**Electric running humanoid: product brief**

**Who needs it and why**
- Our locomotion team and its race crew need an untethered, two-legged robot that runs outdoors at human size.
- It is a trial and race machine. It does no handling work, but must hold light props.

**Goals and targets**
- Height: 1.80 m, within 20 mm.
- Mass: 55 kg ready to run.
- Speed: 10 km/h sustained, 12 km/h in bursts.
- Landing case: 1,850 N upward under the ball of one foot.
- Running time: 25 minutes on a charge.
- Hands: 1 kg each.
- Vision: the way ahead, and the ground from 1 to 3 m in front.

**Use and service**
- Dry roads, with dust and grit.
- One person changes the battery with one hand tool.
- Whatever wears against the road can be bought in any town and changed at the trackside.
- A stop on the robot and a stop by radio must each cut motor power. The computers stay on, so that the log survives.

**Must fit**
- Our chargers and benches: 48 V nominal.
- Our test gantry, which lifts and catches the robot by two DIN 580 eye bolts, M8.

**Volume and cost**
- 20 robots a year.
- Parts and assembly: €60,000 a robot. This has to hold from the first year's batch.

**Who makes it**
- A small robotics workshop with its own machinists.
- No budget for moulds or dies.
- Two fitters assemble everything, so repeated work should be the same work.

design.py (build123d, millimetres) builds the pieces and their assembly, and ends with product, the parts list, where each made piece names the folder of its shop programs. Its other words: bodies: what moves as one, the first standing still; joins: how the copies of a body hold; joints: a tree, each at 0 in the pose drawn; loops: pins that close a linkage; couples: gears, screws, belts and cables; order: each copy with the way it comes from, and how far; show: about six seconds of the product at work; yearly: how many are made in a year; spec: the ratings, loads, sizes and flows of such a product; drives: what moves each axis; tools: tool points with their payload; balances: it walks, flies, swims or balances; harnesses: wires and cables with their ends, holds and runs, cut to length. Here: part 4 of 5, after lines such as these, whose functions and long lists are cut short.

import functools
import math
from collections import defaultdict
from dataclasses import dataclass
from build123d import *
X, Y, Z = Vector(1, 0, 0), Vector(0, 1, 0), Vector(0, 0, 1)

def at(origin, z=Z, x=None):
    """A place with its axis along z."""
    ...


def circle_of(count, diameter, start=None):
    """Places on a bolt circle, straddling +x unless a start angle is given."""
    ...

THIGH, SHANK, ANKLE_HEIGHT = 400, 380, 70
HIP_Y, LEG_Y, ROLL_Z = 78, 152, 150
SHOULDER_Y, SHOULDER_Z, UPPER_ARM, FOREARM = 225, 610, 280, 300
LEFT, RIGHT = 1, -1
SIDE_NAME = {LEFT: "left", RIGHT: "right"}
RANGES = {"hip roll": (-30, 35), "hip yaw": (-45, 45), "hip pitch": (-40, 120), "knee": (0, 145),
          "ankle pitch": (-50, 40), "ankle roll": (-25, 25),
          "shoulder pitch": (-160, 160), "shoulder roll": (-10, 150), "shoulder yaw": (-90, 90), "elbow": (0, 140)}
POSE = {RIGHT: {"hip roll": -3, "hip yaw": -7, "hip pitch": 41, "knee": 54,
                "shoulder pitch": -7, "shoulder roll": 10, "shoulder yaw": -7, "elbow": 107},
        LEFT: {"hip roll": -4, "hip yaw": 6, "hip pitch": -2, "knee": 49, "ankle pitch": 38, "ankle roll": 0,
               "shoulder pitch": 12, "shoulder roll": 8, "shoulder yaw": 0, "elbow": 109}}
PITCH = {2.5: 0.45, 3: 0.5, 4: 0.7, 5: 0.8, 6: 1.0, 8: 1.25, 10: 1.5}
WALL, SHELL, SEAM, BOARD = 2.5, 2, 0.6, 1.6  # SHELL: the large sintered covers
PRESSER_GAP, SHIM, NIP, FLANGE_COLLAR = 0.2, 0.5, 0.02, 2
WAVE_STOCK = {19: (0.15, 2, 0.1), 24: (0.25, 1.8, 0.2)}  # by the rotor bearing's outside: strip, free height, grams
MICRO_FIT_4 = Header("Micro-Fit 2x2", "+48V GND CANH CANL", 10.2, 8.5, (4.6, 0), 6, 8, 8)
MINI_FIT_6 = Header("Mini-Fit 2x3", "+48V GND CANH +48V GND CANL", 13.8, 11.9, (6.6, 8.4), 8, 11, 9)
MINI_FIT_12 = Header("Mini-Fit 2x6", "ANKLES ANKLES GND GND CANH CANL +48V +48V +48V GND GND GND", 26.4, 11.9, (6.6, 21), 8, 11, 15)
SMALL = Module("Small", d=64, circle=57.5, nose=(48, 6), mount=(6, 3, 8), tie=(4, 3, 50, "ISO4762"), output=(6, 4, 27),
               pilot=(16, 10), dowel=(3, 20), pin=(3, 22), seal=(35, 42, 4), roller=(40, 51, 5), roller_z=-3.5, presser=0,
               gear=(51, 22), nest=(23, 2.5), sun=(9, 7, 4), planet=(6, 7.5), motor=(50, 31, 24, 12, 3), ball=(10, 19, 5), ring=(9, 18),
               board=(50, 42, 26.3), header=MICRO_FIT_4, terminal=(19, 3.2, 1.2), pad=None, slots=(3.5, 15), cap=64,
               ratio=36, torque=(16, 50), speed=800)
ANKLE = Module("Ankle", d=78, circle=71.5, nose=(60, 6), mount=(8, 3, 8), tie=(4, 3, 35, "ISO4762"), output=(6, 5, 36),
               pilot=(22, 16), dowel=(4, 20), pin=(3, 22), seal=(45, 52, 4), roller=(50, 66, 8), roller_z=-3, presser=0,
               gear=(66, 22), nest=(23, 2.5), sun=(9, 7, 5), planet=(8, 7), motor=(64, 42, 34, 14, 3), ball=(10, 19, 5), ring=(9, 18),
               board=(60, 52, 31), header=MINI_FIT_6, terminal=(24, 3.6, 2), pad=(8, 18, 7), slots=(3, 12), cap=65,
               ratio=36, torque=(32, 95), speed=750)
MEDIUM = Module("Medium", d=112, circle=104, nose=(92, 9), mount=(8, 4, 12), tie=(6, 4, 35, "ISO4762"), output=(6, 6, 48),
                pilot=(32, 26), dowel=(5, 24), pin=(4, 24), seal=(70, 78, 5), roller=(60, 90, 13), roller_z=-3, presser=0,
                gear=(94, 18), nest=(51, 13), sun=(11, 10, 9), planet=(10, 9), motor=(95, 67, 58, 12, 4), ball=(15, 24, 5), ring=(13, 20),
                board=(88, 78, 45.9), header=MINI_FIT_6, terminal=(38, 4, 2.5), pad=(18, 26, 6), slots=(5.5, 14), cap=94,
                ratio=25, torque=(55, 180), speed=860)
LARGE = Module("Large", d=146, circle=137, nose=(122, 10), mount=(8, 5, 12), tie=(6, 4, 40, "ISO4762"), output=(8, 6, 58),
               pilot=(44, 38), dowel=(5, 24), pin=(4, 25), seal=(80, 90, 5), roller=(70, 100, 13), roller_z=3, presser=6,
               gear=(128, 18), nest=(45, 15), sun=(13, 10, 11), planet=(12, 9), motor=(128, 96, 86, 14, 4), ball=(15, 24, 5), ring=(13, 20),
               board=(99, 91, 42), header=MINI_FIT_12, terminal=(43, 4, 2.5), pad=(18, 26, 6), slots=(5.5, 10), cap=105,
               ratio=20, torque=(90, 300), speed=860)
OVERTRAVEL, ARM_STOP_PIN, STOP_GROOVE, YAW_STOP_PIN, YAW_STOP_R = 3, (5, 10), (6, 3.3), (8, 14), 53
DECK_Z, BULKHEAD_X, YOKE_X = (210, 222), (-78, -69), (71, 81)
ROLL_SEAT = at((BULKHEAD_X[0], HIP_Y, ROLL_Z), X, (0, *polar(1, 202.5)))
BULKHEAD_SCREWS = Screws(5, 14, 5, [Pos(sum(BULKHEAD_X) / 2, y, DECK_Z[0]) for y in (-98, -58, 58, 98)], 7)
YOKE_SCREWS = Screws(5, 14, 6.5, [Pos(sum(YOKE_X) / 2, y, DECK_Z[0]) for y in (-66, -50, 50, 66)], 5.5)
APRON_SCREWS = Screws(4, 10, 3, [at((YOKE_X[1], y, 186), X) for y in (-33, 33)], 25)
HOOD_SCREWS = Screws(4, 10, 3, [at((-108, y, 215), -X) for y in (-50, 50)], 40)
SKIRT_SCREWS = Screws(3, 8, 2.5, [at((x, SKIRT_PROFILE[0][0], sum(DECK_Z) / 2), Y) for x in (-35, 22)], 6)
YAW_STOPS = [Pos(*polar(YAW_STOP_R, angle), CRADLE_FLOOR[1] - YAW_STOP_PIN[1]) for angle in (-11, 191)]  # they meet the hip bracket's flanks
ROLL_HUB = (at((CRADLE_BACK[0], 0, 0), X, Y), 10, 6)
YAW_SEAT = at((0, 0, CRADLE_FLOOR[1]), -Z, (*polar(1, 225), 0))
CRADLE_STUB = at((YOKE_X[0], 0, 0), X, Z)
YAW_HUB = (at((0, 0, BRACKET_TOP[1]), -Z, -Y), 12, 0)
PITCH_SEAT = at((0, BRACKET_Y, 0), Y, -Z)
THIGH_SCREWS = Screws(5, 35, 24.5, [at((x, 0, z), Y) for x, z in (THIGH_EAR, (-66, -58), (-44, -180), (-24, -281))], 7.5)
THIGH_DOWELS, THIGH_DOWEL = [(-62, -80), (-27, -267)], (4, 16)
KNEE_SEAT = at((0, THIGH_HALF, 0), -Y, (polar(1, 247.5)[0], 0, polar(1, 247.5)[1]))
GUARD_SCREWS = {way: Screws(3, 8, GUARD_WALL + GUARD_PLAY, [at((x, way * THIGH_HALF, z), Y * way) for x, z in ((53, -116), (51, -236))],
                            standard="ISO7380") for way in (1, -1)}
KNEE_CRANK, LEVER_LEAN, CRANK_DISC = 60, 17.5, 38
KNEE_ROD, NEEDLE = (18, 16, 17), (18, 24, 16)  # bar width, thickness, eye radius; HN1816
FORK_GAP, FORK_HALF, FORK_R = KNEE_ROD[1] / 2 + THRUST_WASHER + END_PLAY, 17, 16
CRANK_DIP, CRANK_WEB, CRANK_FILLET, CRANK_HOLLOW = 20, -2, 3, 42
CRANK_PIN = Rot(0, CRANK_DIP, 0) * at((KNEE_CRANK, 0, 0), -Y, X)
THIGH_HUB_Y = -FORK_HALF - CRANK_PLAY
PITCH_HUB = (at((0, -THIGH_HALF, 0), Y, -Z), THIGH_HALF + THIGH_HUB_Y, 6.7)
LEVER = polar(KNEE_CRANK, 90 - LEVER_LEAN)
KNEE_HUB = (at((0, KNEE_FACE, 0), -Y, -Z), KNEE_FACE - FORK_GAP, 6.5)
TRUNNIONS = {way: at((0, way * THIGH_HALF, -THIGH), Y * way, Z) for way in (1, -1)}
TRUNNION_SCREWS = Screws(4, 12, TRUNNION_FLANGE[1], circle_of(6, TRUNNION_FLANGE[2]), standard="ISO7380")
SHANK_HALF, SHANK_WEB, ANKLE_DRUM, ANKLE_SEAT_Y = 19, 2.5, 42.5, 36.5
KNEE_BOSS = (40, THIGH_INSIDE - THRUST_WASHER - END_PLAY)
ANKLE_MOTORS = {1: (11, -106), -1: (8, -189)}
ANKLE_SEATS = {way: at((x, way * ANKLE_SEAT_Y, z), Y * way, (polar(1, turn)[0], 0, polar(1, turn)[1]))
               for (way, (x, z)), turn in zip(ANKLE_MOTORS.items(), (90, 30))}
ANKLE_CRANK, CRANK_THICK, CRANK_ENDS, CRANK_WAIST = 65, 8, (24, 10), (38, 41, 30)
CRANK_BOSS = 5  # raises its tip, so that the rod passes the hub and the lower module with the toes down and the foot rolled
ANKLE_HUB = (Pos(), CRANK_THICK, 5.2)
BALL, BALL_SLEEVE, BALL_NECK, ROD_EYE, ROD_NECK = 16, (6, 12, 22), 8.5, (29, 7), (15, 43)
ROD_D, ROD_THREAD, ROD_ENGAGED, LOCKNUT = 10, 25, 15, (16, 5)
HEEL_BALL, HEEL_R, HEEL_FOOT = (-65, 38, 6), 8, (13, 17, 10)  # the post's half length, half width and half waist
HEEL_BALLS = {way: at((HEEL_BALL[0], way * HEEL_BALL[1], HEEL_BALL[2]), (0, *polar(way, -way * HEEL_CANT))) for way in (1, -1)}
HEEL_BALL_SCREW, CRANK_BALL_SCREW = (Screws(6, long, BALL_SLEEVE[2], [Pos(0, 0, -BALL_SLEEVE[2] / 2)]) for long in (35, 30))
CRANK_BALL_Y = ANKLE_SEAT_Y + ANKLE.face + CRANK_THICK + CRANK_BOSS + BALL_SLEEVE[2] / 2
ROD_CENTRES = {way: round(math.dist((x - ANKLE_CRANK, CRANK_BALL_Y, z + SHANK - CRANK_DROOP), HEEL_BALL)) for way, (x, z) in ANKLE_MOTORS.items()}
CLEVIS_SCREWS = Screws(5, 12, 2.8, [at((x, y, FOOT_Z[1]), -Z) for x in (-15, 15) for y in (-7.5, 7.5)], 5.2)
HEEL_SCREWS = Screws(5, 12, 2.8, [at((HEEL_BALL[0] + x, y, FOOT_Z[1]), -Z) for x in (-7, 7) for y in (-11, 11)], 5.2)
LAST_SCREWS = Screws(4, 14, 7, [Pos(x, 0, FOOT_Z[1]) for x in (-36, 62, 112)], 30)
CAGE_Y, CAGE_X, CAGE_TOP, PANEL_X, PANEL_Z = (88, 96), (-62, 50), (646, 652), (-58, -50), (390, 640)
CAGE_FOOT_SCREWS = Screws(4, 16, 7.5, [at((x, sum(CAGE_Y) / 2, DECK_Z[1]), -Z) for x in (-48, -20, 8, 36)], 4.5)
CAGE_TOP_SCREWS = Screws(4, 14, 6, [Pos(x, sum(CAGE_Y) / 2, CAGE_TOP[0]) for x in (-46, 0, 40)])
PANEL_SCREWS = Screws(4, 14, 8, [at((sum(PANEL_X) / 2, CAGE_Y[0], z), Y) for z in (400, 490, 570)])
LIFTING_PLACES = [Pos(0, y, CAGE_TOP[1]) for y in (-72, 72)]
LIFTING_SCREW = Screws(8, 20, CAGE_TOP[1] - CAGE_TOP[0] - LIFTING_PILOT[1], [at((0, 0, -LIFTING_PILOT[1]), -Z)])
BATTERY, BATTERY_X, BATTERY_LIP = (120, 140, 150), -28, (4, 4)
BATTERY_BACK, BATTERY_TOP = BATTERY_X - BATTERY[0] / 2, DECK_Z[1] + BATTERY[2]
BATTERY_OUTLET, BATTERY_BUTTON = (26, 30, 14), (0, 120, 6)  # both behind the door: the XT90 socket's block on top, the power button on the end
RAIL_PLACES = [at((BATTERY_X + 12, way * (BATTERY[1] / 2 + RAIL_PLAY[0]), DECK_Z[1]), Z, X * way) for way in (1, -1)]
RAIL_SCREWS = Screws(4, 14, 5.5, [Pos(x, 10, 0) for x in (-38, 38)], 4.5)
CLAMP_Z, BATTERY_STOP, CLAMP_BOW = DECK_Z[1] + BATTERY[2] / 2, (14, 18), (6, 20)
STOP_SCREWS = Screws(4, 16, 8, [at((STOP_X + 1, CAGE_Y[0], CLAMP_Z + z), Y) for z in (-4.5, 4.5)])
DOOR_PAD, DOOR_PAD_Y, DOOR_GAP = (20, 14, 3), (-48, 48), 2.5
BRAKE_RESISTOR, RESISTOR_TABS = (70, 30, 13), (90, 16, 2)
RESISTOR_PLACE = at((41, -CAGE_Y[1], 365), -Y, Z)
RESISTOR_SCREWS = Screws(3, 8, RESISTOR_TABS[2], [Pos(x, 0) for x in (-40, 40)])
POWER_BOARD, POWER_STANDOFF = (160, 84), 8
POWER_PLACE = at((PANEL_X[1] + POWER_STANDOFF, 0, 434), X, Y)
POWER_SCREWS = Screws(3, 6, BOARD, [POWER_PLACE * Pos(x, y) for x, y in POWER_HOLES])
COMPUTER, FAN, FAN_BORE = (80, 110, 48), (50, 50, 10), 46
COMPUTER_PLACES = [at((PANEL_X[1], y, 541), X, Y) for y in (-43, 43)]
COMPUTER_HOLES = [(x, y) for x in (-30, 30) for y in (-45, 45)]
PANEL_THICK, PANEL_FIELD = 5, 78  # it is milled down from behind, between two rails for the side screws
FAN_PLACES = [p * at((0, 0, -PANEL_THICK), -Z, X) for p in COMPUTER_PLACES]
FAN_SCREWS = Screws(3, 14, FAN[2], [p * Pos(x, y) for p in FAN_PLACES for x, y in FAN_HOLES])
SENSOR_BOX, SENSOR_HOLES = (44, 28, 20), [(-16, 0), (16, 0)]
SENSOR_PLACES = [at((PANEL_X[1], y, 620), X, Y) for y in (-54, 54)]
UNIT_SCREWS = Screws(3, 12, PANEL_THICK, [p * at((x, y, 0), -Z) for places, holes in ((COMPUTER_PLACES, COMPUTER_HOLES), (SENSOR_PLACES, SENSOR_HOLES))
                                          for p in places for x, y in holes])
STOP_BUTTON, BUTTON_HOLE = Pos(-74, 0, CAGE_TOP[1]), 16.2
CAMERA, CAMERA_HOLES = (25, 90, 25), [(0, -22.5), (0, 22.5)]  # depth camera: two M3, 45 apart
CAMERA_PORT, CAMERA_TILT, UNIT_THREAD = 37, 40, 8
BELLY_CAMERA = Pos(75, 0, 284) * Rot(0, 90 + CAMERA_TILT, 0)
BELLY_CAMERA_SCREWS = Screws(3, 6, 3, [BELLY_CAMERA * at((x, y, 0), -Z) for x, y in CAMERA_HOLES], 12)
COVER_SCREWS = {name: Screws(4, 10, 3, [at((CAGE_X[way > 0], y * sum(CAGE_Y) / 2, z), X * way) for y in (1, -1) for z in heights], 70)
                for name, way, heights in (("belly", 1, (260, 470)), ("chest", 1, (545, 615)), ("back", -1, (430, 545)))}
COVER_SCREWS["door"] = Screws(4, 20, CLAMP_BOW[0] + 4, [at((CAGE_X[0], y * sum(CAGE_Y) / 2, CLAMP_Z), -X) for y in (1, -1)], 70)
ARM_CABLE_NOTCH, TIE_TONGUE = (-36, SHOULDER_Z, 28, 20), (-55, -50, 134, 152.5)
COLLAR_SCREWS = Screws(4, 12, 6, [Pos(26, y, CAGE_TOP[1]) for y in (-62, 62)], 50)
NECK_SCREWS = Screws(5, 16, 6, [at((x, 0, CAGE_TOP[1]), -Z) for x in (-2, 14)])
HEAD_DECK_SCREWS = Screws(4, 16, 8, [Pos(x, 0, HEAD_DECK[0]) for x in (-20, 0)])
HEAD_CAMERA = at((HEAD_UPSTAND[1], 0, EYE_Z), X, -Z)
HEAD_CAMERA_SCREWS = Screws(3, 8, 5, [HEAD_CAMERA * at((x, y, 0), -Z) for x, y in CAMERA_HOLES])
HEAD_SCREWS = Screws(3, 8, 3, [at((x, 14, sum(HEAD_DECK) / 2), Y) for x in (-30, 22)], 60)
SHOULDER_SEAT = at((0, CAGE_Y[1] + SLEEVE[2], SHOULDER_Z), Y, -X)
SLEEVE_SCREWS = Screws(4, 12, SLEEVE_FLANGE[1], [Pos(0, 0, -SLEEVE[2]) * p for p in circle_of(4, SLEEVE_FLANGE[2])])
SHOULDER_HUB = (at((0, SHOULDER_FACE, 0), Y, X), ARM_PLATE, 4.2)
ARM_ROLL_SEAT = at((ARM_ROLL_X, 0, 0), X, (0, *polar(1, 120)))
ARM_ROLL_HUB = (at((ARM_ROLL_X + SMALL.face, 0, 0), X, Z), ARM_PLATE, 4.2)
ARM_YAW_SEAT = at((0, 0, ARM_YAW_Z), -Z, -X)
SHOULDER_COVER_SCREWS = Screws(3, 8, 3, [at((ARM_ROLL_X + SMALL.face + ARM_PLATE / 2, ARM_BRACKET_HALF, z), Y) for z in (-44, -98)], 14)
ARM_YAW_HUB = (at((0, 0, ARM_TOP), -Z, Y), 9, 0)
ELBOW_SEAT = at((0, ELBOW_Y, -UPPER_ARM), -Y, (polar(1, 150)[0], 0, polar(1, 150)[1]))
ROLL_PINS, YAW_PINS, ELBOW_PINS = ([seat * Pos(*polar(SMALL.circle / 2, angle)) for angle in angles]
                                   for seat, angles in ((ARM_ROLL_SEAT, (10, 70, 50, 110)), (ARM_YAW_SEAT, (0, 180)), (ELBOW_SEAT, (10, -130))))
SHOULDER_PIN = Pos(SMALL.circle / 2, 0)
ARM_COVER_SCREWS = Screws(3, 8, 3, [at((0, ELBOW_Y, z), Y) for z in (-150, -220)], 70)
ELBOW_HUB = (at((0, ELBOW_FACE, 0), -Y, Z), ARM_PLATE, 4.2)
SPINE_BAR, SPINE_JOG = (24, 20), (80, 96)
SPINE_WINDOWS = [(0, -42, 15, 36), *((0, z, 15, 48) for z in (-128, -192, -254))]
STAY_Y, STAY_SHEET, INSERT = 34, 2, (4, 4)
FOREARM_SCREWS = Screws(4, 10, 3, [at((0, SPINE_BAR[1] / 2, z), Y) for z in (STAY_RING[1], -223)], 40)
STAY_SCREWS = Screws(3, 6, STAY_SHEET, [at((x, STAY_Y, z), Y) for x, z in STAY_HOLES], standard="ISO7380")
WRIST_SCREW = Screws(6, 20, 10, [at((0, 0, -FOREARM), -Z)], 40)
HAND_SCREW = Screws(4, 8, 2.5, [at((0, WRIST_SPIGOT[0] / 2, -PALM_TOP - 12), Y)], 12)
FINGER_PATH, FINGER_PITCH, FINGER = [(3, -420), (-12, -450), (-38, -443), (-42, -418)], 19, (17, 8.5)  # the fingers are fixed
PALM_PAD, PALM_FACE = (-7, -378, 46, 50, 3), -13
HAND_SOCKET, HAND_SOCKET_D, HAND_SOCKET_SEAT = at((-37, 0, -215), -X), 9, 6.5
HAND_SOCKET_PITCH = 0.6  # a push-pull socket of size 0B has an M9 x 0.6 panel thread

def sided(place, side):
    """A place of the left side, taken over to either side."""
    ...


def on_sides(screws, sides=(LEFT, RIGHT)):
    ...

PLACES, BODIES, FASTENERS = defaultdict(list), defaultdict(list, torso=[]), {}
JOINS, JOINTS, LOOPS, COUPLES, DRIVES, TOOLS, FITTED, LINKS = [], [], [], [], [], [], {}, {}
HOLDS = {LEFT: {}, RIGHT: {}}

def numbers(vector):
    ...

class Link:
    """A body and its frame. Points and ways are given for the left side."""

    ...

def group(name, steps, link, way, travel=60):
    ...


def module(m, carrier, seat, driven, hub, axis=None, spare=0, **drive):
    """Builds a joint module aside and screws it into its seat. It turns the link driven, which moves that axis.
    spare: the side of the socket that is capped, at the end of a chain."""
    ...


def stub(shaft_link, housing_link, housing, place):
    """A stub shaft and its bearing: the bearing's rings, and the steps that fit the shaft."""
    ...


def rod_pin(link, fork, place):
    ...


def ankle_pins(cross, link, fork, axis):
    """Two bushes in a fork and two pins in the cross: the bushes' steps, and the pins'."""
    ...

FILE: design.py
def ankle_drive(shank, foot, way):
    """One ankle module with its crank and rod: the module's steps, and the linkage's."""
    name, level, (x, z) = SIDE_NAME[shank.side], "upper" if way > 0 else "lower", ANKLE_MOTORS[way]
    heel = Vector(foot.point(HEEL_BALLS[way].position))
    reach = (shank.frame.inverse() * Pos(heel)).position - Vector(x, shank.side * way * CRANK_BALL_Y, z)
    corner = math.acos((reach.length ** 2 + ANKLE_CRANK ** 2 - ROD_CENTRES[way] ** 2) / (2 * ANKLE_CRANK * math.hypot(reach.X, reach.Z)))
    crank = shank.hinge(f"{level} ankle crank", f"{level} ankle crank", (x, way * (ANKLE_SEAT_Y + ANKLE.face), z), Y,
                        math.degrees(math.atan2(reach.Z, -reach.X) + corner))
    hub = at((0, 0, 0), Y * way, -X)
    # Both modules work on both axes, in pitch at the heel's length and in roll at half its width; each is listed for one of them
    axis, other, lever = ("pitch", "roll", -HEEL_BALL[0]) if way > 0 else ("roll", "pitch", HEEL_BALL[1])
    rated, peak = (round(2 * torque * lever / ANKLE_CRANK) for torque in ANKLE.torque)
    fitting = module(ANKLE, shank, ANKLE_SEATS[way], crank, hub, f"{name} ankle {axis}", -shank.side * (way < 0),
                     rated=rated, peak=peak, **{"with": f"{name} ankle {other}"})
    fitting += [crank.step(crank.put("Ankle crank", hub), Y * way, 20), *crank.screw(ANKLE.output_screws(ANKLE_HUB), [hub])]
    tip_spot = Vector(-ANKLE_CRANK, way * (CRANK_THICK + CRANK_BOSS + BALL_SLEEVE[2] / 2), 0)
    tip = Vector(crank.point(tip_spot))
    rod = Link(f"{name} {level} ankle rod", at(tip, tip - heel, Vector(shank.way(Y)).cross(tip - heel)))
    JOINTS.append({"name": rod.body, "type": "ball", "on": crank.body, "moves": rod.body, "at": numbers(tip), "axis": crank.way(Y)})
    LOOPS.append({"between": [rod.body, foot.body], "type": "ball", "at": numbers(heel), "axis": foot.way(Y)})
    steps, screws = [rod.step(rod.put("Long ankle rod" if way > 0 else "Short ankle rod"), Z)], []
    for end, link, ball, screw in ((Pos(), crank, at(tip_spot, Y * way), CRANK_BALL_SCREW), (at((0, 0, -ROD_CENTRES[way]), -Z, X), foot, HEEL_BALLS[way], HEEL_BALL_SCREW)):
        out = Plane(end).z_dir
        steps += [rod.step(rod.put("Rod locknut", end * Pos(0, 0, -ROD_NECK[1] - LOCKNUT[1])), out, 30),
                  rod.step([rod.put("Rod end", end), link.put("Rod end ball", ball)], out, 30)]
        screws += link.screw(screw, [ball])
    return fitting, group(rod.body + " set", steps, shank, Y * way, 25) + screws


def hip(side):
    """Roll and yaw modules with their cradle."""
    name, pelvis = SIDE_NAME[side], Link("torso", TORSO.frame, side)
    cradle = pelvis.hinge("hip roll", "hip cradle", (0, HIP_Y, ROLL_Z), X)
    bracket = cradle.hinge("hip yaw", "hip bracket", (0, 0, -ROLL_Z), Z)
    body = cradle.put("Hip cradle")
    return [*module(MEDIUM, pelvis, ROLL_SEAT, cradle, sided(ROLL_HUB[0], side)),
            *group(f"{name} cradle", [cradle.step(body, X), cradle.fix("Yaw stop pin", YAW_STOPS, body, "press", -Z), *cradle.tie("cradle")], cradle, X),
            *cradle.screw(MEDIUM.output_screws(ROLL_HUB)),
            *module(MEDIUM, cradle, YAW_SEAT, bracket, YAW_HUB[0], spare=-side)]


def leg(side):
    name = SIDE_NAME[side]
    bracket = LINKS[f"{name} hip bracket"]
    thigh = bracket.hinge("hip pitch", "thigh", (0, LEG_Y - HIP_Y, 0), -Y)
    shank = thigh.hinge("knee", "shank", (0, 0, -THIGH), Y)
    swing = POSE[side]["knee"] + LEVER_LEAN - 90 - CRANK_DIP
    crank = thigh.hinge("knee crank", "knee crank", (0, 0, 0), Y, swing)
    rod = crank.hinge("knee rod", "knee rod", CRANK_PIN.position, Y, -swing)
    LOOPS.append({"between": [rod.body, shank.body], "at": rod.point(0, 0, -THIGH), "axis": rod.way(Y)})
    up = Vector([shank.way(w)[2] for w in (X, Y, Z)])
    cross = shank.hinge("ankle pitch", "ankle cross", (0, 0, -SHANK), -Y, POSE[side].get("ankle pitch", math.degrees(math.atan2(-up.X, up.Z))))
    foot = cross.hinge("ankle roll", "foot", (0, 0, 0), X, POSE[side].get("ankle roll", math.degrees(math.asin(-up.Y))))

    inner, outer = thigh.put(f"Inner thigh {name}"), thigh.put(f"Outer thigh {name}")
    dowels = [thigh.put("Thigh dowel", at((x, -THIGH_DOWEL[1] / 2, z), Y)) for x, z in THIGH_DOWELS]
    bar, lever, bone = rod.put("Knee rod"), crank.put(f"Knee crank {name}"), shank.put(f"Shank {name}")
    needles = [rod.put("Needle bearing", at((0, -NEEDLE[2] / 2, z), Y)) for z in (0, -THIGH)]
    JOINS.extend([[dowel, inner, "press"] for dowel in dowels] + [[needle, bar, "press"] for needle in needles])
    washers = [rod.fix("Rod washer", [at((0, way * KNEE_ROD[1] / 2, z), Y * way) for z in (0, -THIGH)], bar, "glue", Y * way) for way in (1, -1)]
    cups = [shank.fix(piece, [at(way * KNEE_BOSS[1], way)], bone, join, way) for piece, join in (("Knee needle cup", "press"), ("Knee washer", "glue")) for way in (Y, -Y)]
    trunnions = [s for way, place in TRUNNIONS.items() for s in (thigh.step(thigh.put("Knee trunnion", place), Y * way, 25), *thigh.screw(TRUNNION_SCREWS, [place]))]
    ringed = [crank.step(lever, Y), crank.fix("Crank inner ring", [at(Y * -FORK_HALF, -Y)], lever, "press", -Y)]
    linkage = [rod.step(bar, Y), rod.step(needles, Y), *washers, *group(f"{name} ringed crank", ringed, crank, Z), *rod_pin(crank, lever, CRANK_PIN)]
    inner_half = [thigh.step(inner, Y), thigh.step(dowels, Y), thigh.fix("Crank needle bearing", [at(Y * THIGH_HUB_Y, -Y)], inner, "press", Y),
                  *thigh.tie("inner thigh")]
    outer_half = [thigh.step(outer, Y), *module(LARGE, thigh, KNEE_SEAT, crank, KNEE_HUB[0], f"{name} knee"),
                  *group(f"{name} knee linkage", linkage, thigh, -Y), *crank.screw(LARGE.output_screws(KNEE_HUB))]

    clevis = foot.put("Foot clevis")
    (upper_module, long_rod), (lower_module, short_rod) = (ankle_drive(shank, foot, way) for way in (1, -1))
    (pitch_seats, pitch_pins), (roll_seats, roll_pins) = ankle_pins(cross, shank, bone, "pitch"), ankle_pins(cross, foot, clevis, "roll")
    plate, last, shoe = foot.put("Foot plate"), foot.put("Foot last"), foot.put(f"Shoe {name}")
    sole = [foot.step(clevis, Z), *roll_seats, cross.step(cross.put("Ankle cross"), Z), *roll_pins, foot.step(plate, -Z),
            *foot.screw(CLEVIS_SCREWS), foot.step(last, Z, 90), *foot.screw(LAST_SCREWS),
            foot.step(foot.put("Heel post"), Z), *foot.screw(HEEL_SCREWS),
            {"put": [shoe], "in_place": "tied"}]  # the shoe is opened, pulled over the last and laced
    return [bracket.step(bracket.put("Hip bracket", turned_over=Z), -Z), *bracket.screw(MEDIUM.output_screws(YAW_HUB)),
            *module(LARGE, bracket, PITCH_SEAT, thigh, PITCH_HUB[0]),
            *group(f"{name} inner thigh", inner_half, thigh, Y),
            *thigh.screw(LARGE.output_screws(PITCH_HUB)),
            *group(f"{name} outer thigh", outer_half, thigh, Y), *thigh.screw(THIGH_SCREWS),
            *group(f"{name} lower leg", [shank.step(bone, Y), *cups, *pitch_seats, *upper_module, *lower_module], shank, -Z, 120),
            *trunnions, *rod_pin(shank, bone, at((LEVER[0], 0, LEVER[1]), Y, X)),
            *group(f"{name} shod foot", sole, shank, -Z), *pitch_pins, *long_rod, *short_rod,
            *bracket.tie("hip", FITTED[f"{name} hip pitch"]["cover"]), *thigh.tie("outer thigh", outer),
            thigh.grommet("outer grommet", outer, 1), thigh.grommet("inner grommet", inner, -1),
            thigh.step(thigh.put("Thigh guard"), X), *thigh.screw(GUARD_SCREWS[1]), *thigh.screw(GUARD_SCREWS[-1])]


def arm(side):
    name, chest = SIDE_NAME[side], Link("torso", TORSO.frame, side)
    shoulder = chest.hinge("shoulder pitch", "shoulder", (0, SHOULDER_Y, SHOULDER_Z), -Y)
    top = shoulder.hinge("shoulder roll", "arm bracket", (0, 0, 0), X)
    upper = top.hinge("shoulder yaw", "upper arm", (0, 0, 0), Z)
    fore = upper.hinge("elbow", "forearm", (0, 0, -UPPER_ARM), -Y)
    bone, cover, fist = upper.put("Upper arm", turned_over=Z), fore.put(f"Forearm cover {name}"), fore.put(f"Fist {name}")
    inserts = [fore.put("Thread insert", place) for place in STAY_SCREWS.places]
    rubber = fore.put("Palm pad", at((PALM_PAD[0], PALM_FACE, PALM_PAD[1]), -Y, X))
    stay = Link(fore.body, fore.frame).put("Wrist stay", at((0, side * (STAY_Y + STAY_SHEET / 2) + STAY_SHEET / 2, 0), -Y, X))
    outlet, nut = fore.put("Hand socket", HAND_SOCKET), fore.put("Hand socket nut", HAND_SOCKET * Pos(0, 0, -HAND_SOCKET_SEAT))
    JOINS.extend([insert, cover, "press"] for insert in inserts)  # knurled and melted in
    JOINS.append([rubber, fist, "glue"])
    shell = [fore.step(cover, Y), fore.step(outlet, -X), {"put": [nut], "path": [numbers(Vector(fore.way(way)) * far) for way, far in ((X, 14), (Z, 240))]},
             fore.step(inserts, Y), fore.step(stay, Y), *fore.screw(STAY_SCREWS)]
    TOOLS.append({"on": fist, "at": fore.point(0, *FINGER_PATH[0]), "payload_kg": 1})
    tube, angle, hanger = chest.put("Shoulder sleeve", SHOULDER_SEAT), shoulder.put("Shoulder bracket", turned_over=X), top.put("Arm bracket")
    bracket = [shoulder.step(angle, Y), shoulder.fix("Arm stop pin", ROLL_PINS[:2], angle, "press", X)]
    sleeve = [chest.step(tube, Y), chest.fix("Arm stop pin", [SHOULDER_SEAT * SHOULDER_PIN], tube, "press", Y), *module(SMALL, chest, SHOULDER_SEAT, shoulder, SHOULDER_HUB[0])]
    pinned = [upper.step(bone, Y), upper.fix("Arm stop pin", ELBOW_PINS[:1], bone, "press", -Y), *upper.tie("upper arm")]
    limb = [top.step(hanger, X), top.fix("Arm stop pin", [YAW_PINS[side == RIGHT]], hanger, "press", -Z), *module(SMALL, top, ARM_YAW_SEAT, upper, ARM_YAW_HUB[0]),
            *group(f"{name} upper arm", pinned, upper, -Z), *upper.screw(SMALL.output_screws(ARM_YAW_HUB)),
            *module(SMALL, upper, ELBOW_SEAT, fore, ELBOW_HUB[0]),
            fore.step(fore.put("Forearm spine", turned_over=Z), -Y), *fore.screw(SMALL.output_screws(ELBOW_HUB)),
            upper.step(upper.put(f"Upper arm cover {name}"), Y, 80), *upper.screw(ARM_COVER_SCREWS),
            *group(f"{name} forearm shell", shell, fore, -Z, 300),
            *fore.screw(FOREARM_SCREWS), fore.step(fore.put("Wrist adapter", Pos(0, 0, -FOREARM), Z), -Z), *fore.screw(WRIST_SCREW),
            *group(f"{name} hand", [fore.step(fist, Y), fore.step(rubber, -Y)], fore, -Z), *fore.screw(HAND_SCREW)]
    return [*group(f"{name} shoulder drive", sleeve, chest, Y), *chest.screw(SLEEVE_SCREWS, [SHOULDER_SEAT]),
            *group(f"{name} shoulder bracket", bracket, shoulder, Y), *shoulder.screw(SMALL.output_screws(SHOULDER_HUB)),
            *module(SMALL, shoulder, ARM_ROLL_SEAT, top, ARM_ROLL_HUB[0]),
            *group(f"{name} arm", limb, top, X, 100), *top.screw(SMALL.output_screws(ARM_ROLL_HUB)),
            top.step(top.put(f"Shoulder cover {name}"), Y), *top.screw(SHOULDER_COVER_SCREWS)]


def pelvis():
    t = TORSO
    steps = [t.step(t.put("Roll bulkhead"), Z), *(s for side in SIDE_NAME for name in ("bulkhead", "trunk") for s in Link("torso", t.frame, side).tie(name)),
             *hip(LEFT), *hip(RIGHT)]
    yoke = t.put("Pelvis yoke")
    stubs = [stub(LINKS[f"{name} hip cradle"], t, yoke, CRADLE_STUB) for name in SIDE_NAME.values()]
    return steps + group("yoke", [t.step(yoke, X), *(t.step(rings, -X) for rings, _ in stubs)], t, X) + [s for _, fit in stubs for s in fit]


def cage():
    t = TORSO
    sides = [t.put("Cage side", Pos(0, y, 0)) for y in (0, -sum(CAGE_Y))]
    units = [t.put(name, place) for name, place in zip(("Motion computer", "Perception computer", "Inertial unit", "Stop receiver"), COMPUTER_PLACES + SENSOR_PLACES)]
    frame = [t.step(t.put("Waist deck"), Z), t.step(sides, Z), *t.screw(on_sides(CAGE_FOOT_SCREWS))]
    ties = [s for side, plate, computer in zip(SIDE_NAME, sides, units[1::-1])
            for name, on in (("deck", "Waist deck-1"), ("hip feed", "Battery stop-1"), ("leg feed", "Battery stop-1"), ("cage", plate), ("computer", computer))
            for s in Link("torso", t.frame, side).tie(name, on)] + t.tie("camera", sides[0]) + t.tie("battery", sides[0])
    top = [t.step(t.put("Cage top"), Z), t.step([t.put("Lifting post", p) for p in LIFTING_PLACES], Z), *t.screw(LIFTING_SCREW, LIFTING_PLACES)]
    return [*group("cage", frame, t, Z), *t.screw(BULKHEAD_SCREWS), *t.screw(YOKE_SCREWS),
            t.step([t.put("Battery rail", p) for p in RAIL_PLACES], Z), *t.screw(RAIL_SCREWS, RAIL_PLACES),
            t.step(t.put("Battery stop"), X), *t.screw(on_sides(STOP_SCREWS)), t.step(t.put("Cage panel"), -X), *t.screw(on_sides(PANEL_SCREWS)),
            *group("cage top", top, t, Z), *t.screw(on_sides(CAGE_TOP_SCREWS)),
            t.step(t.put("Brake resistor", RESISTOR_PLACE), -Y), *t.screw(RESISTOR_SCREWS, [RESISTOR_PLACE]),
            t.step(units, X, 120), *t.screw(UNIT_SCREWS), t.step([t.put("Fan", p) for p in FAN_PLACES], -X), *t.screw(FAN_SCREWS),
            t.step([t.put("Board standoff", p) for p in POWER_SCREWS.places], X), *ties,
            t.step(t.put("Power board", POWER_PLACE), X, 120), *t.screw(POWER_SCREWS)]


def neck():
    t = TORSO
    return [t.step(t.put("Collar"), Z), *t.screw(COLLAR_SCREWS), t.step(t.put("Stop button", STOP_BUTTON), Z),
            t.step(t.put("Stop button nut", STOP_BUTTON * Pos(0, 0, CAGE_TOP[0] - CAGE_TOP[1])), -Z, 30),
            t.step(t.put("Neck post"), Z, 130), *t.screw(NECK_SCREWS), t.step(t.put("Camera bracket"), Z), *t.screw(HEAD_DECK_SCREWS),
            *t.tie("head", "Camera bracket-1"), t.step(t.put("Depth camera", HEAD_CAMERA), X), *t.screw(HEAD_CAMERA_SCREWS)]

def covers():
    t = TORSO
    belly = [t.step(t.put("Belly cover"), X), t.step(t.put("Depth camera", BELLY_CAMERA), Plane(BELLY_CAMERA).z_dir), *t.screw(BELLY_CAMERA_SCREWS)]
    steps = [t.step(t.put("Battery", Pos(BATTERY_X, 0, DECK_Z[1])), -X, 160), *group("belly", belly, t, X, 120), *t.screw(COVER_SCREWS["belly"])]
    for piece, way, screws in (("Back cover", -X, COVER_SCREWS["back"]), ("Chest cover", X, COVER_SCREWS["chest"]),
                               ("Pelvis apron", X, APRON_SCREWS), ("Pelvis hood", -X, HOOD_SCREWS),
                               ("Pelvis skirt left", Y, SKIRT_SCREWS), ("Pelvis skirt right", -Y, on_sides(SKIRT_SCREWS, [RIGHT])),
                               ("Head shell left", Y, HEAD_SCREWS), ("Head shell right", -Y, on_sides(HEAD_SCREWS, [RIGHT]))):
        steps += [t.step(t.put(piece), way, 100), *t.screw(screws)]
    door = t.put("Battery door")
    fitted = [t.step(door, X), t.fix("Battery clamp", [Pos()], door, "glue", X, 120),
              t.fix("Door pad", [at((BATTERY_BACK - DOOR_GAP, y, CLAMP_Z), X, Y) for y in DOOR_PAD_Y], "Battery clamp-1", "glue", X)]
    return steps + group("door", fitted, t, -X, 100) + t.screw(COVER_SCREWS["door"])


def stance_height():
    """Of the hips, with the right sole on the floor."""
    angle = POSE[RIGHT]
    ankle = (Pos(0, HIP_Y, ROLL_Z) * Rot(angle["hip roll"], 0, 0) * Rot(0, 0, angle["hip yaw"]) * Pos(0, LEG_Y - HIP_Y, -ROLL_Z)
             * Rot(0, -angle["hip pitch"], 0) * Pos(0, 0, -THIGH) * Rot(0, angle["knee"], 0) * Pos(0, 0, -SHANK))
    return ANKLE_HEIGHT - ankle.position.Z


TORSO = Link("torso", Pos(0, 0, stance_height()))
ORDER = [*pelvis(), *cage(), *leg(LEFT), *leg(RIGHT), *arm(LEFT), *arm(RIGHT), *neck(), *covers()]


# ======== Wiring
# 48 V battery (54.6 V full), 30 A (100 A peak, 60 A fuse in the pack) -> power board J1.
# 48 V motor rail: two MOSFET switches in series; the first charges the drives through 11 ohms, and the second closes half a second later.
#   Their drivers are enabled through the stop loop: stop button (J8), radio stop (J9), the braking resistor's thermostat (J15) and the motion
#   computer's RUN line (J6). After a stop, relay K1 keeps them off until that computer arms it again; it reads the latch and the voltage behind each switch.
#   Above 57.5 V a chopper puts the braking resistor (10 A fuse, J14) across the rail, whether the switches are open or shut. The drives are built for 100 V.
#   The computer reads the chopper's drain too, and drops the rail if that stays low: a shorted transistor, a blown fuse or an unplugged resistor.
#   Each leg, J2 or J3: 30 A fuse -> hip pitch -> knee; and in the same trunk, on two contacts of its own, 15 A fuse -> upper ankle -> lower ankle.
#   Each hip, 15 A fuse, J12 or J13: hip roll -> hip yaw.
#   Each arm, 5 A fuse, J4 or J5: shoulder pitch -> shoulder roll -> shoulder yaw -> elbow -> hand socket.
#   Every wire and contact bears its fuse's rating without end; a fuse passes twice that for the fifth of a second that a stance lasts.
#   Each limb has its own CAN FD pair (1 and 5 Mbit/s), from the motion computer through J6; the drives at its ends have their terminators switched in.
#   Each motor and its thermistor are soldered into J3 of the module's drive board, which also carries both encoders. There are no brakes.
# 19 V 3.5 A from U1: perception computer (J7), which feeds both depth cameras with 5 V by USB.
# 12 V 3 A from U2: motion computer (J6), which feeds the inertial unit by USB; fans (J10, J11), stop receiver, stop loop and chopper.
# No plug fits a socket of another voltage.

HARNESSES, POWER = [], "Power board-1"
FUSES = {"LEG": 30, "ANKLES": 15, "HIP": 15, "ARM": 5, "BRAKE": 10}


def socket(board, ref):
    return {"board": board, "ref": ref, "keyed": f"label {ref}"}


def port(link, copy, kind, spot, out, row=Y, **more):
    return {"on": copy, "by": kind, "at": link.point(spot), "out": link.way(out), "row": link.way(row), **more}


def harness(name, after, start, way, end, wires=(), cables=(), cover=None):
    """One run. Its way lists free lengths, holds, and points (link, x, y, z) where the fitter leads it."""
    holds, via = {}, ["a"]
    for item in way:
        if isinstance(item, dict):
            via.append(f"h{len(holds) + 1}")
            holds[via[-1]] = item
        else:
            via.append(item[0].point(item[1:]) if isinstance(item, tuple) else item)
    HARNESSES.append({"name": name, "after": after, "ends": {"a": start, "b": end}, "holds": holds,
                      "runs": [{"via": via + ["b"], "cover": cover} if cover else via + ["b"]],
                      "wires": [[net, f"a.{a}", f"b.{b}", *rest] for net, a, b, *rest in wires],
                      "cables": [{"from": "a", "to": "b", **cable} for cable in cables]})


def twisted_pair(high, low):
    return {"kind": "2x0.14 twisted pair robot cable", "d": 2, "cores": [[net, str(a), str(b), colour, 0.05] for (net, a, b), colour in ((high, "yellow"), (low, "green"))]}


def bus(name, after, start, way, end, rails, letter=None):
    """A hop of a limb's chain, 48 V and CAN in a black braid, between two sockets with their headers. letter: the side, on the power board."""
    (start, first), (end, last) = start, end
    size, contacts = ("AWG20 silicone", {}) if last is MICRO_FIT_4 else ("AWG16 PTFE", {"amps": 11})  # high-current contacts

    def pins(net, there):
        return list(zip(*([k for k, n in enumerate(header.nets.split(), 1) if n == wanted] for header, wanted in ((first, net), (last, there)))))

    wires = [("GND", a, b, f"{size} black", sum(FUSES[rail] for rail in rails) / len(pins("GND", "GND"))) for a, b in pins("GND", "GND")]
    for rail in rails:
        here, there = (rail if rail in header.nets else "+48V" for header in (first, last))
        net = ">".join(dict.fromkeys((f"{rail}_{letter}" if letter else here, there)))
        wires += [(net, a, b, f"{size} {'orange' if rail == 'ANKLES' else 'red'}", FUSES[rail] / len(pins(here, there))) for a, b in pins(here, there)]
    limb = "ARM" if last is MICRO_FIT_4 else "LEG"
    can = [(f"{limb}_{net[-1]}_{letter}>{net}" if letter else net, *pins(net, net)[0]) for net in ("CANH", "CANL")]
    harness(name, after, {**start, **contacts}, way, {**end, **contacts}, wires, [twisted_pair(*can)], "braid")


def drive_sockets(side, *joints):
    """For each module, the socket on the +y and the one on the -y side of its left-hand frame."""
    fitted = [FITTED[f"{SIDE_NAME[side]} {joint}"] for joint in joints]
    return [[(socket(parts["board"], ref), parts["size"].header) for ref in ("J2", "J1")[::side]] for parts in fitted]


def finger(end):
    """From a drive's plug to the tie on its shroud's finger."""
    m, case, shroud = next((parts["size"], parts["case"], parts["shroud"]) for parts in FITTED.values() if parts["board"] == end[0]["board"])
    spot = (m.board[2] + m.header.plug + m.header.tie, m.sockets[end[0]["ref"] == "J2"], m.board_z - BOARD - m.header.high / 2)
    return [m.header.tie, {"tie": shroud, "at": case.point(spot), "along": case.way(X)}]


def leg_wiring(side):
    name, letter, t = SIDE_NAME[side], SIDE_NAME[side][0].upper(), Link("torso", TORSO.frame, side)
    cradle, bracket, thigh, shank = (LINKS[f"{name} {body}"] for body in ("hip cradle", "hip bracket", "thigh", "shank"))
    roll, yaw, pitch, knee, upper, lower = drive_sockets(side, "hip roll", "hip yaw", "hip pitch", "knee crank", "upper ankle crank", "lower ankle crank")
    hold, after, trunk = HOLDS[side], f"Thigh guard-{1 if side == LEFT else 2}", ["LEG", "ANKLES"]
    bus(f"{name} hip feed", after, (socket(POWER, "J12" if side == LEFT else "J13"), MINI_FIT_6),
        [170, (t, 22, 52, 402), (t, 50, 36, 372), hold["hip feed"], 185, (t, 52, 17, 220), hold["deck"], 150, (t, -74, 9, 182), (t, -118, 6, 140)], roll[1], ["HIP"], letter)
    bus(f"{name} hip roll loop", after, roll[0],
        [140, (t, -130, 8, 110), (t, -100, 10, 160), hold["bulkhead"], 135, (t, -88, 22, 80), (cradle, -62, -46, -66), hold["cradle"], 70], yaw[0], ["HIP"])
    bus(f"{name} leg feed", after, (socket(POWER, "J2" if side == LEFT else "J3"), MINI_FIT_12),
        [160, (t, 26, 22, 398), (t, 52, 12, 368), hold["leg feed"], 245, (t, 54, 6, 216), (t, 0, 7, 185), hold["trunk"], 255, (t, -72, 14, 85), (t, -112, 28, 40), hold["hip"],
         175, (bracket, -58, -36, -75), (bracket, -46, -36, -122), *finger(pitch[0])[::-1]], pitch[0], trunk, letter)
    bus(f"{name} hip pitch loop", after, pitch[1],
        [*finger(pitch[1]), 240, (bracket, 16, -36, -115), (thigh, -14, -86, -150), hold["inner grommet"], 54, hold["outer grommet"],
         195, (thigh, -32, 56, -122), (thigh, -70, 72, -140), (thigh, -90, 92, -114), *finger(knee[1])[::-1]], knee[1], trunk)
    bus(f"{name} knee loop", after, knee[0],
        [*finger(knee[0]), 140, (thigh, -6, 82, -120), hold["outer thigh"], 195, (thigh, -13, 24, -228), (thigh, -5, -24, -256), hold["inner thigh"],
         160, (thigh, 6, -52, -THIGH), *finger(upper[0])[::-1]], upper[0], ["ANKLES"])
    bus(f"{name} ankle link", after, upper[1],
        [*finger(upper[1]), 235, (shank, 16, -14, -44), (shank, 14, 14, -46), (shank, 44, 32, -56), (shank, 64, 33, -110), *finger(lower[0])[::-1]], lower[0], ["ANKLES"])


def arm_wiring(side):
    name, letter, t = SIDE_NAME[side], SIDE_NAME[side][0].upper(), Link("torso", TORSO.frame, side)
    shoulder, top, upper, fore = (LINKS[f"{name} {body}"] for body in ("shoulder", "arm bracket", "upper arm", "forearm"))
    pitch, roll, yaw, elbow = drive_sockets(side, "shoulder pitch", "shoulder roll", "shoulder yaw", "elbow")
    hold, count, rail = HOLDS[side], 1 if side == LEFT else 2, ["ARM"]
    bus(f"{name} arm feed", f"@{name} arm", (socket(POWER, "J4" if side == LEFT else "J5"), MICRO_FIT_4),
        [140, (t, -8, 86, 438), (t, -30, 105, 468), hold["cage"], 100, (t, -66, 104, 585), *finger(pitch[1])[::-1]], pitch[1], rail, letter)
    strap = {"tie": "Back cover-1", "at": t.point(TIE_TONGUE[1] + 2.5, TIE_TONGUE[2] + 4, SHOULDER_Z), "along": t.way(Y), "after": "Back cover-1"}
    bus(f"{name} shoulder pitch loop", f"@{name} arm", pitch[0],
        [*finger(pitch[0]), 90, (t, -64, 106, 626), (t, -46, 112, 630), strap,
         265, (t, -47, 168, 596), (t, -52, 176, 565), (t, -78, 178, 570), (shoulder, -68, -46, 42), *finger(roll[0])[::-1]], roll[0], rail)
    bus(f"{name} shoulder roll loop", f"@{name} arm", roll[1],
        [*finger(roll[1]), 165, (shoulder, -54, -18, 54), (top, -68, 6, 0), (top, -66, 6, -34), *finger(yaw[0])[::-1]], yaw[0], rail)
    bus(f"{name} shoulder yaw loop", f"Forearm spine-{count}", yaw[1],
        [*finger(yaw[1]), 195, (top, -60, -5, -74), (upper, -52, 0, -126), (upper, -30, 0, -149), hold["upper arm"], 130, (upper, -28, 8, -224), (upper, -52, 24, -238)], elbow[0], rail)
    hand = port(fore, f"Hand socket-{count}", "lead", (HAND_SOCKET.position.X + 13, 0, HAND_SOCKET.position.Z + 5), Z, pitch=2)
    spine = {"tie": f"Forearm spine-{count}", "at": fore.point(-SPINE_BAR[0] / 2 - 2.5, 0, SPINE_WINDOWS[1][1]), "along": fore.way(Z)}
    length, *sag = {RIGHT: (300, (fore, -44, 8, 12), (fore, -44, 2, -40)), LEFT: (390, (fore, -70, 12, 12), (fore, -100, 6, -22), (fore, -72, 2, -52))}[side]
    bus(f"{name} elbow loop", f"@{name} hand", elbow[1], [*finger(elbow[1]), length, (upper, -64, 26, -282), *sag, (fore, -29, 0, -72), spine, 90], (hand, MICRO_FIT_4), rail)


def torso_wiring():
    t, hold, front, motion, perception = TORSO, HOLDS[LEFT], PANEL_X[1] + COMPUTER[2], "Motion computer-1", "Perception computer-1"
    usb, sensor_front = [{"kind": "USB cable, black", "d": 4, "amps": 0.5}], PANEL_X[1] + SENSOR_BOX[2]

    def supply(rail, size, amps, plus=1, minus=2):
        return [(rail, plus, plus, f"{size} silicone red", amps), ("GND", minus, minus, f"{size} silicone black", amps)]

    harness("battery lead", "Battery-1", socket(POWER, "J1"), [180, (t, 24, 0, 406), (t, 28, 12, 383), (t, 12, 52, 380), (t, -20, 74, 381), hold["battery"], 74, (t, -74, 54, 380)],
            port(t, "Battery-1", "XT90", (BATTERY_BACK + BATTERY_OUTLET[0] / 2, 0, BATTERY_TOP + BATTERY_OUTLET[2] / 2), Y, X), supply("VBAT", "8 mm2", 30, 2, 1))
    harness("brake resistor lead", POWER, socket(POWER, "J14"), [125, (t, 8, -70, 414), (t, 20, -90, 438), (t, 38, -103, 430)],
            port(t, "Brake resistor-1", "lead", (RESISTOR_PLACE * Pos(BRAKE_RESISTOR[0] / 2, 0, 9)).position, Z, X, pitch=5),
            [("BRAKE", 2, 1, "AWG16 silicone white", FUSES["BRAKE"]), ("DUMP", 1, 2, "AWG16 silicone white", FUSES["BRAKE"])], cover="twisted")
    harness("brake thermostat lead", POWER, socket(POWER, "J15"), [120, (t, 0, -72, 402), (t, 8, -90, 422), (t, 26, -102, 422)],
            port(t, "Brake resistor-1", "lead", (RESISTOR_PLACE * Pos(BRAKE_RESISTOR[0] / 2, 10, 6)).position, Z, X, pitch=2),
            [("STOP_B", 1, 1, "AWG24 silicone white", 0.3), ("STOP_C", 2, 2, "AWG24 silicone blue", 0.3)], cover="twisted")
    harness("motion computer lead", POWER, socket(POWER, "J6"), [100, (t, 8, -54, 467), (t, 26, -54, 488)], port(t, motion, "Micro-Fit 2x8", (front, -54, 508), X),
            supply("+12V", "AWG20", 2.2, 1, 9) + [(net, k, k, "AWG26 silicone grey", 0.01) for net, k in
                                                  (("START", 6), ("SEE_LATCH", 7), ("RUN", 8), ("SEE_MIDDLE", 14), ("SEE_MOTORS", 15), ("SEE_DUMP", 16))],
            [twisted_pair((f"{limb}_H_{side}", k, k), (f"{limb}_L_{side}", k + 8, k + 8))
             for k, (side, limb) in enumerate(((s, limb) for s in "LR" for limb in ("LEG", "ARM")), 2)], "braid")
    harness("perception computer lead", POWER, socket(POWER, "J7"), [100, (t, 8, 60, 467), (t, 26, 60, 488)], port(t, perception, "Micro-Fit 2x3", (front, 60, 508), X),
            supply("+19V", "AWG20", 1.8, 1, 4) + supply("+19V", "AWG20", 1.8, 2, 5), cover="braid")
    harness("computer link", POWER, port(t, motion, "RJ45", (front, -34, 535), X), [110, (t, 54, 0, 535)], port(t, perception, "RJ45", (front, 34, 535), X),
            cables=[{"kind": "Cat6", "d": 4}])
    harness("inertial unit lead", POWER, port(t, motion, "USB-A", (front, -54, 566), X), [120, (t, 48, -54, 594), (t, 20, -54, 620)],
            port(t, "Inertial unit-1", "USB-C", (sensor_front, -54, 620), X), cables=usb)
    harness("stop receiver lead", POWER, socket(POWER, "J9"), [125, (t, 0, 15, 474), hold["computer"], 105, (t, 4, 24, 604), (t, -12, 50, 620)],
            port(t, "Stop receiver-1", "JST XH 4", (sensor_front, 54, 620), X),
            supply("+12V", "AWG22", 0.1) + [("STOP_A", 3, 3, "AWG22 silicone orange", 0.3), ("STOP_B", 4, 4, "AWG22 silicone white", 0.3)], cover="braid")
    harness("stop button lead", "Stop button nut-1", socket(POWER, "J8"),
            [125, (t, 0, -15, 474), HOLDS[RIGHT]["computer"], 135, (t, 0, -14, 602), (t, -54, 0, 608)],
            port(t, "Stop button-1", "lead", STOP_BUTTON.position - Z * 28, -Z, pitch=4),
            [("+12V", 1, 1, "AWG22 silicone red", 0.3), ("STOP_A", 3, 2, "AWG22 silicone orange", 0.3)], cover="braid")
    for count, (ref, y) in enumerate((("J11", -35), ("J10", 35)), 1):
        harness(f"fan lead {count}", POWER, socket(POWER, ref), [90, (t, -24, y, 476), (t, -40, y, 481), (t, -56, y, 481), (t, -64, y, 494)],
                port(t, f"Fan-{count}", "lead", (PANEL_X[1] - PANEL_THICK - FAN[2] / 2, y, 516), -Z, pitch=2), supply("+12V", "AWG26", 0.15), cover="twisted")
    for count, place, after, start, way in (
            (1, HEAD_CAMERA, "Depth camera-1", port(t, perception, "USB-A", (-26, 12, 596), Z, X),
             [305, (t, -26, 7, 655), (t, -20, 0, 755), (t, -42, 0, 800), (t, -58, 0, 865), hold["head"], 97, (t, 8, 18, 896)]),
            (2, BELLY_CAMERA, "Battery-1", port(t, perception, "USB-A", (front, 60, 566), X),
             [145, (t, 46, 68, 545), hold["camera"], 190, (t, 80, 56, 400), (t, 48, 40, 330)])):
        harness(f"camera lead {count}", after, start, way,
                port(t, f"Depth camera-{count}", "USB-C", (place * Pos(0, CAMERA_PORT)).position, -Plane(place).z_dir), cables=usb)


torso_wiring()
for SIDE in SIDE_NAME:
    leg_wiring(SIDE)
    arm_wiring(SIDE)


# ======== Parts list

def made(material, finish, *names):
    return {name: {"folder": name.lower().replace(" ", "_"), "material": material, "finish": finish} for name in names}


def bought(name, material, finish, grams, **more):
    return {"bought": name, "material": material, "finish": finish, "grams": grams, **more}


def pairs(*names):
    return [f"{name} {side}" for name in names for side in SIDE_NAME.values()]


def threads(d, spots, start, end, male=False, pitch=None):
    return [{"male": male, "d": d, "pitch": pitch or PITCH[d], "from": [x, y, start], "to": [x, y, end]} for x, y, *_ in spots]


def hard_pin(d, long):
    return bought(f"hardened dowel pin {d} m6 x {long}, ISO 8734", "steel", "steel", round(d ** 2 * long / 162, 1))


def module_parts(m, roller, motor_peak, grams):
    """grams: stator, magnets, ring gears, carriers with planets, sun, roller bearing, seal. The reducer's three are their volumes in steel."""
    motor = f"frameless brushless motor {m.motor[0]} x {m.motor[3]}, 48 V, {motor_peak} N m peak, with thermistor and five tinned copper solder pins"
    reducer = f"two-stage planetary reducer {m.gear[0]} x {m.roller_z - m.nest_end:g}, {m.ratio}:1, {m.torque[1]} N m peak, case-hardened, hollow sun with knurled shank"
    cross = f"crossed roller bearing {roller}, {m.roller[0]} x {m.roller[1]} x {m.roller[2]}"
    tapped = threads(m.output[1], [p.position for p in circle_of(m.output[0], m.output[2])], m.roller_z, m.roller_z - m.thread)
    return {**made(AL7075, BLACK, *(f"{m.name} {p}" for p in ("front housing", "output flange", "motor housing", "rear cover"))),
            **made(AL7075, "aluminium", f"{m.name} rotor shaft"),
            **made("FR4", "green plastic", f"{m.name} drive board"),
            **made("PA12", DARK, f"{m.name} port shroud"),
            f"{m.name} stator": bought(motor, "steel", "copper", grams[0]),
            f"{m.name} rotor magnets": bought(motor, "steel", "steel", grams[1]),
            f"{m.name} reducer ring": bought(reducer, "steel", "blackened steel", grams[2]),
            f"{m.name} reducer carrier": bought(reducer, "steel", "steel", grams[3], threads=tapped),
            f"{m.name} reducer sun": bought(reducer, "steel", "steel", grams[4]),
            f"{m.name} roller bearing outer ring": bought(cross, "steel", "steel", grams[5] / 2),
            f"{m.name} roller bearing inner ring": bought(cross, "steel", "steel", grams[5] / 2),
            f"{m.name} bearing shim": bought("shim ring {} x {} x {}, from a set in steps of 0.01".format(*m.shim, SHIM), "spring steel", "steel",
                                             round((m.shim[1] ** 2 - m.shim[0] ** 2) * SHIM / 162, 1)),
            f"{m.name} lip seal": bought("radial lip seal {} x {} x {} NBR".format(*m.seal), "rubber NBR", "black rubber", grams[6]),
            f"{m.name} ring pin": hard_pin(*m.pin)}


AL7075, AL6061, STEEL = "aluminium 7075-T6", "aluminium 6061-T6", "alloy steel 42CrMo4"
ROD_END = "rod end ISO 12240-4 E 10, M10 female, with misalignment spacers for M6, 32 degrees of swing"
BLACK, GREY, DARK = "black anodised", "#767c92 paint", "#26262e paint"
PIECES = {
    **module_parts(SMALL, "RAU4005", 1.6, (98, 25, 98, 171, 8, 28, 4)),
    **module_parts(ANKLE, "RA5008", 3.1, (170, 42, 170, 298, 8, 80, 5)),
    **module_parts(MEDIUM, "RB6013", 8, (335, 75, 339, 465, 18, 300, 10)),
    **module_parts(LARGE, "RB7013", 17, (565, 140, 395, 600, 23, 350, 15)),
    **made("FR4", "green plastic", "Power board"),
    **made(AL7075, BLACK, "Waist deck", "Roll bulkhead", "Pelvis yoke", "Hip cradle", "Hip bracket", "Foot clevis", "Heel post", "Foot plate",
           "Shoulder sleeve", "Shoulder bracket", "Arm bracket", "Upper arm", "Forearm spine", "Lifting post",
           *pairs("Inner thigh", "Outer thigh", "Knee crank", "Shank")),
    **made(AL7075, "aluminium", "Knee rod", "Ankle crank", "Long ankle rod", "Short ankle rod", "Wrist adapter", "Encoder rod", "Bearing presser"),
    **made(AL6061, BLACK, "Cage side", "Cage panel", "Cage top", "Neck post", "Camera bracket", "Battery stop", "Battery clamp"),
    **made(STEEL, "blackened steel", "Stub shaft", "Ankle cross", "Ankle pin"),
    **made("bearing steel 100Cr6", "blackened steel", "Knee rod pin", "Knee trunnion"),
    **made("acetal (POM)", "black plastic", "Battery rail"),
    **made("aluminium 5052-H32", "aluminium", "Wrist stay"),
    **made("rubber", "black rubber", "Palm pad"),
    **made("PA12", GREY, "Chest cover", "Collar", "Thigh guard"),
    **made("PA12", "#565a6a paint", "Belly cover", "Back cover", "Battery door"),
    **made("PA12", DARK, "Pelvis apron", "Pelvis hood", "Foot last", *pairs("Pelvis skirt", "Head shell", "Shoulder cover", "Upper arm cover", "Forearm cover")),
    **made("PA12", "white paint", *pairs("Fist")),
    **{f"{name} bearing {which} ring": {"bought": f"BEARING {number}"}
       for name, number in (("Small rotor", 6800), ("Leg rotor", 6802)) for which in ("outer", "inner")},
    "Ankle bush": bought("flanged plain bush 12 x 14 x 7, steel lined with PTFE", "steel", "steel", 3),
    **{f"Stub bearing {which} ring": bought("ball bearing 6905-2RS, 25 x 42 x 9", "steel", "steel", 21) for which in ("outer", "inner")},
    "Small flange dowel": {"bought": "ISO2338 {}x{}".format(*SMALL.dowel)},
    "Ankle flange dowel": {"bought": "ISO2338 {}x{}".format(*ANKLE.dowel)},
    "Leg flange dowel": {"bought": "ISO2338 {}x{}".format(*LARGE.dowel)},
    "Thigh dowel": {"bought": "ISO2338 {}x{}".format(*THIGH_DOWEL)},
    "Arm stop pin": hard_pin(*ARM_STOP_PIN),
    "Yaw stop pin": hard_pin(*YAW_STOP_PIN),
    "Output encoder magnet": bought("encoder magnet 3 x 2, NdFeB, magnetised across its diameter", "steel", "steel", 0.1),
    # A ring of many poles has no field on its axis, where the output's sensor lies.
    "Small encoder ring": bought("encoder ring magnet 9 x 18 x 1.5, 14 poles", "steel", "steel", 1.5),
    "Leg encoder ring": bought("encoder ring magnet 13 x 20 x 1.5, 14 poles", "steel", "steel", 1.5),
    **{f"{name} wave washer": bought(f"bearing preload wave washer for a {m.ball[1]} bore, {strip} thick, {free} high when free", "spring steel", "steel", grams, flexible=True)
       for name, m in (("Small", SMALL), ("Leg", LARGE)) for strip, free, grams in [WAVE_STOCK[m.ball[1]]]},
    "Needle bearing": bought("full-complement drawn cup needle bearing HN1816, 18 x 24 x 16, greased", "steel", "steel", 20),
    "Crank needle bearing": bought("drawn cup needle bearing HK3512, 35 x 42 x 12, greased", "steel", "steel", 27),
    "Crank inner ring": bought("hardened needle bearing inner ring LR 30 x 35 x 12.5", "bearing steel 100Cr6", "steel", 25),
    "Knee needle cup": bought("closed drawn cup needle bearing BK2512, 25 x 32 x 12, greased", "steel", "steel", 23),
    "Rod washer": bought("sealing thrust washer 18 x 30 x 1, polyamide", "PA6", "black plastic", 0.5),
    "Knee washer": bought("sealing thrust washer 25 x 38 x 1, polyamide", "PA6", "black plastic", 0.7),
    "Knee pin clip": {"bought": "DIN6799 12"},
    "Rod end": bought(ROD_END, "steel", "steel", 48, threads=threads(ROD_D, [(0, 0)], -ROD_NECK[1], -22)),
    "Rod end ball": bought(ROD_END, "steel", "chrome", 17),
    "Rod locknut": {"bought": "ISO4035 M10"},
    "Tie mount": bought("bonded cable tie mount 14 x 14", "PA6", "black plastic", 0.6),
    "Tie saddle": bought("cable tie saddle 18 x 9 for an M3 screw", "PA6", "black plastic", 0.5),
    "Grommet": bought("split cable grommet, 30 hole, 2 wall", "rubber EPDM", "black rubber", 6),
    "Socket cap": bought("rubber dust cap for a six-way socket", "rubber EPDM", "black rubber", 0.6),
    "Hand socket": bought("capped push-pull panel socket 0B, 4 poles, 60 V 7 A, with leads", "brass", "black plastic", 8,
                          threads=threads(HAND_SOCKET_D, [(0, 0)], 0, -10, True, HAND_SOCKET_PITCH)),
    "Hand socket nut": bought("ring nut M9 x 0.6", "brass", "steel", 1, threads=threads(HAND_SOCKET_D, [(0, 0)], 0, -2.5, pitch=HAND_SOCKET_PITCH)),
    "Thermal pad": bought("self-adhesive thermal gap pad 18 x 26 x 6, 6 W/m K", "silicone rubber", "grey rubber", 8),
    "Ankle thermal pad": bought("self-adhesive thermal gap pad 8 x 18 x 7, 6 W/m K", "silicone rubber", "grey rubber", 3),
    "Door pad": bought("self-adhesive rubber pad 20 x 14 x 3, 50 Shore A", "rubber EPDM", "black rubber", 1),
    "Brake resistor": bought("aluminium-cased wirewound braking resistor 1.5 ohm, 60 W, 1500 J a pulse, with an NC thermostat for 90 C and leads", "aluminium", "aluminium", 75),
    "Thread insert": {"bought": "INSERT M3x4"},
    "Board standoff": bought("hexagon standoff M3 x 8, male and female", "brass", "brass", 2,
                             threads=threads(3, [(0, 0)], 0, -6) + threads(3, [(0, 0)], -POWER_STANDOFF, -POWER_STANDOFF - 6, True)),
    **{f"Shoe {side}": bought(f"running shoe EU 38, {side}", "foam", "#3a3a46 rubber", 230) for side in SIDE_NAME.values()},
    "Battery": bought("cased lithium-ion pack 48 V 15 Ah, 100 A peak, with BMS protection, precharge, thermistor, 60 A fuse, power switch and XT90 socket", "ABS", "black plastic", 5200),
    "Motion computer": bought("real-time computer 12 V 25 W, four CAN FD ports", "aluminium", "aluminium", 550, threads=threads(3, COMPUTER_HOLES, 0, UNIT_THREAD)),
    "Perception computer": bought("perception computer 275 TOPS, 19 V 60 W, with wireless link", "aluminium", "aluminium", 700, threads=threads(3, COMPUTER_HOLES, 0, UNIT_THREAD)),
    "Inertial unit": bought("inertial measurement unit 5 V 0.5 W", "aluminium", "orange paint", 45, threads=threads(3, SENSOR_HOLES, 0, UNIT_THREAD)),
    "Stop receiver": bought("radio stop receiver 12 V 0.5 W with relay contact", "ABS", "black plastic", 30, threads=threads(3, SENSOR_HOLES, 0, UNIT_THREAD)),
    "Depth camera": bought("stereo depth camera 90 x 25 x 25, USB 5 V 2 W", "aluminium", "dark grey paint", 75, threads=threads(3, CAMERA_HOLES, 0, UNIT_THREAD)),
    "Fan": bought("fan 50 x 50 x 10, 12 V 1.5 W", "PBT-GF30", "black plastic", 20),
    "Stop button": bought("latching stop button 16 mm, NC contact 24 V 1 A", "PA6", "black plastic", 18, threads=threads(16, [(0, 0)], 0, -14, True, 1)),
    "Stop button nut": bought("ring nut M16 x 1", "PA6", "black plastic", 1, threads=threads(16, [(0, 0)], 0, -4, pitch=1)),
    **{name: {"bought": "{} M{}x{}".format(*size)} for name, size in FASTENERS.items()},
}


def stride(lead, seconds=0.6):
    forward = {"hip roll": 3, "hip yaw": 4, "hip pitch": 62, "knee": 125, "ankle pitch": 0, "shoulder pitch": -35, "shoulder roll": 14, "elbow": 90}
    behind = {"hip roll": 0, "hip yaw": 0, "hip pitch": 8, "knee": 50, "ankle pitch": 36, "shoulder pitch": 35, "shoulder roll": 10, "elbow": 110}
    return frame_of({lead: forward, -lead: behind}, seconds)


def frame_of(angles, seconds):
    ranges = {joint["name"]: joint.get("range") for joint in JOINTS}
    return {"move": {f"{SIDE_NAME[side]} {name}": round(angle - RANGES[name][0] + ranges[f"{SIDE_NAME[side]} {name}"][0], 1)
                     for side, pose in angles.items() for name, angle in pose.items()}, "seconds": seconds}
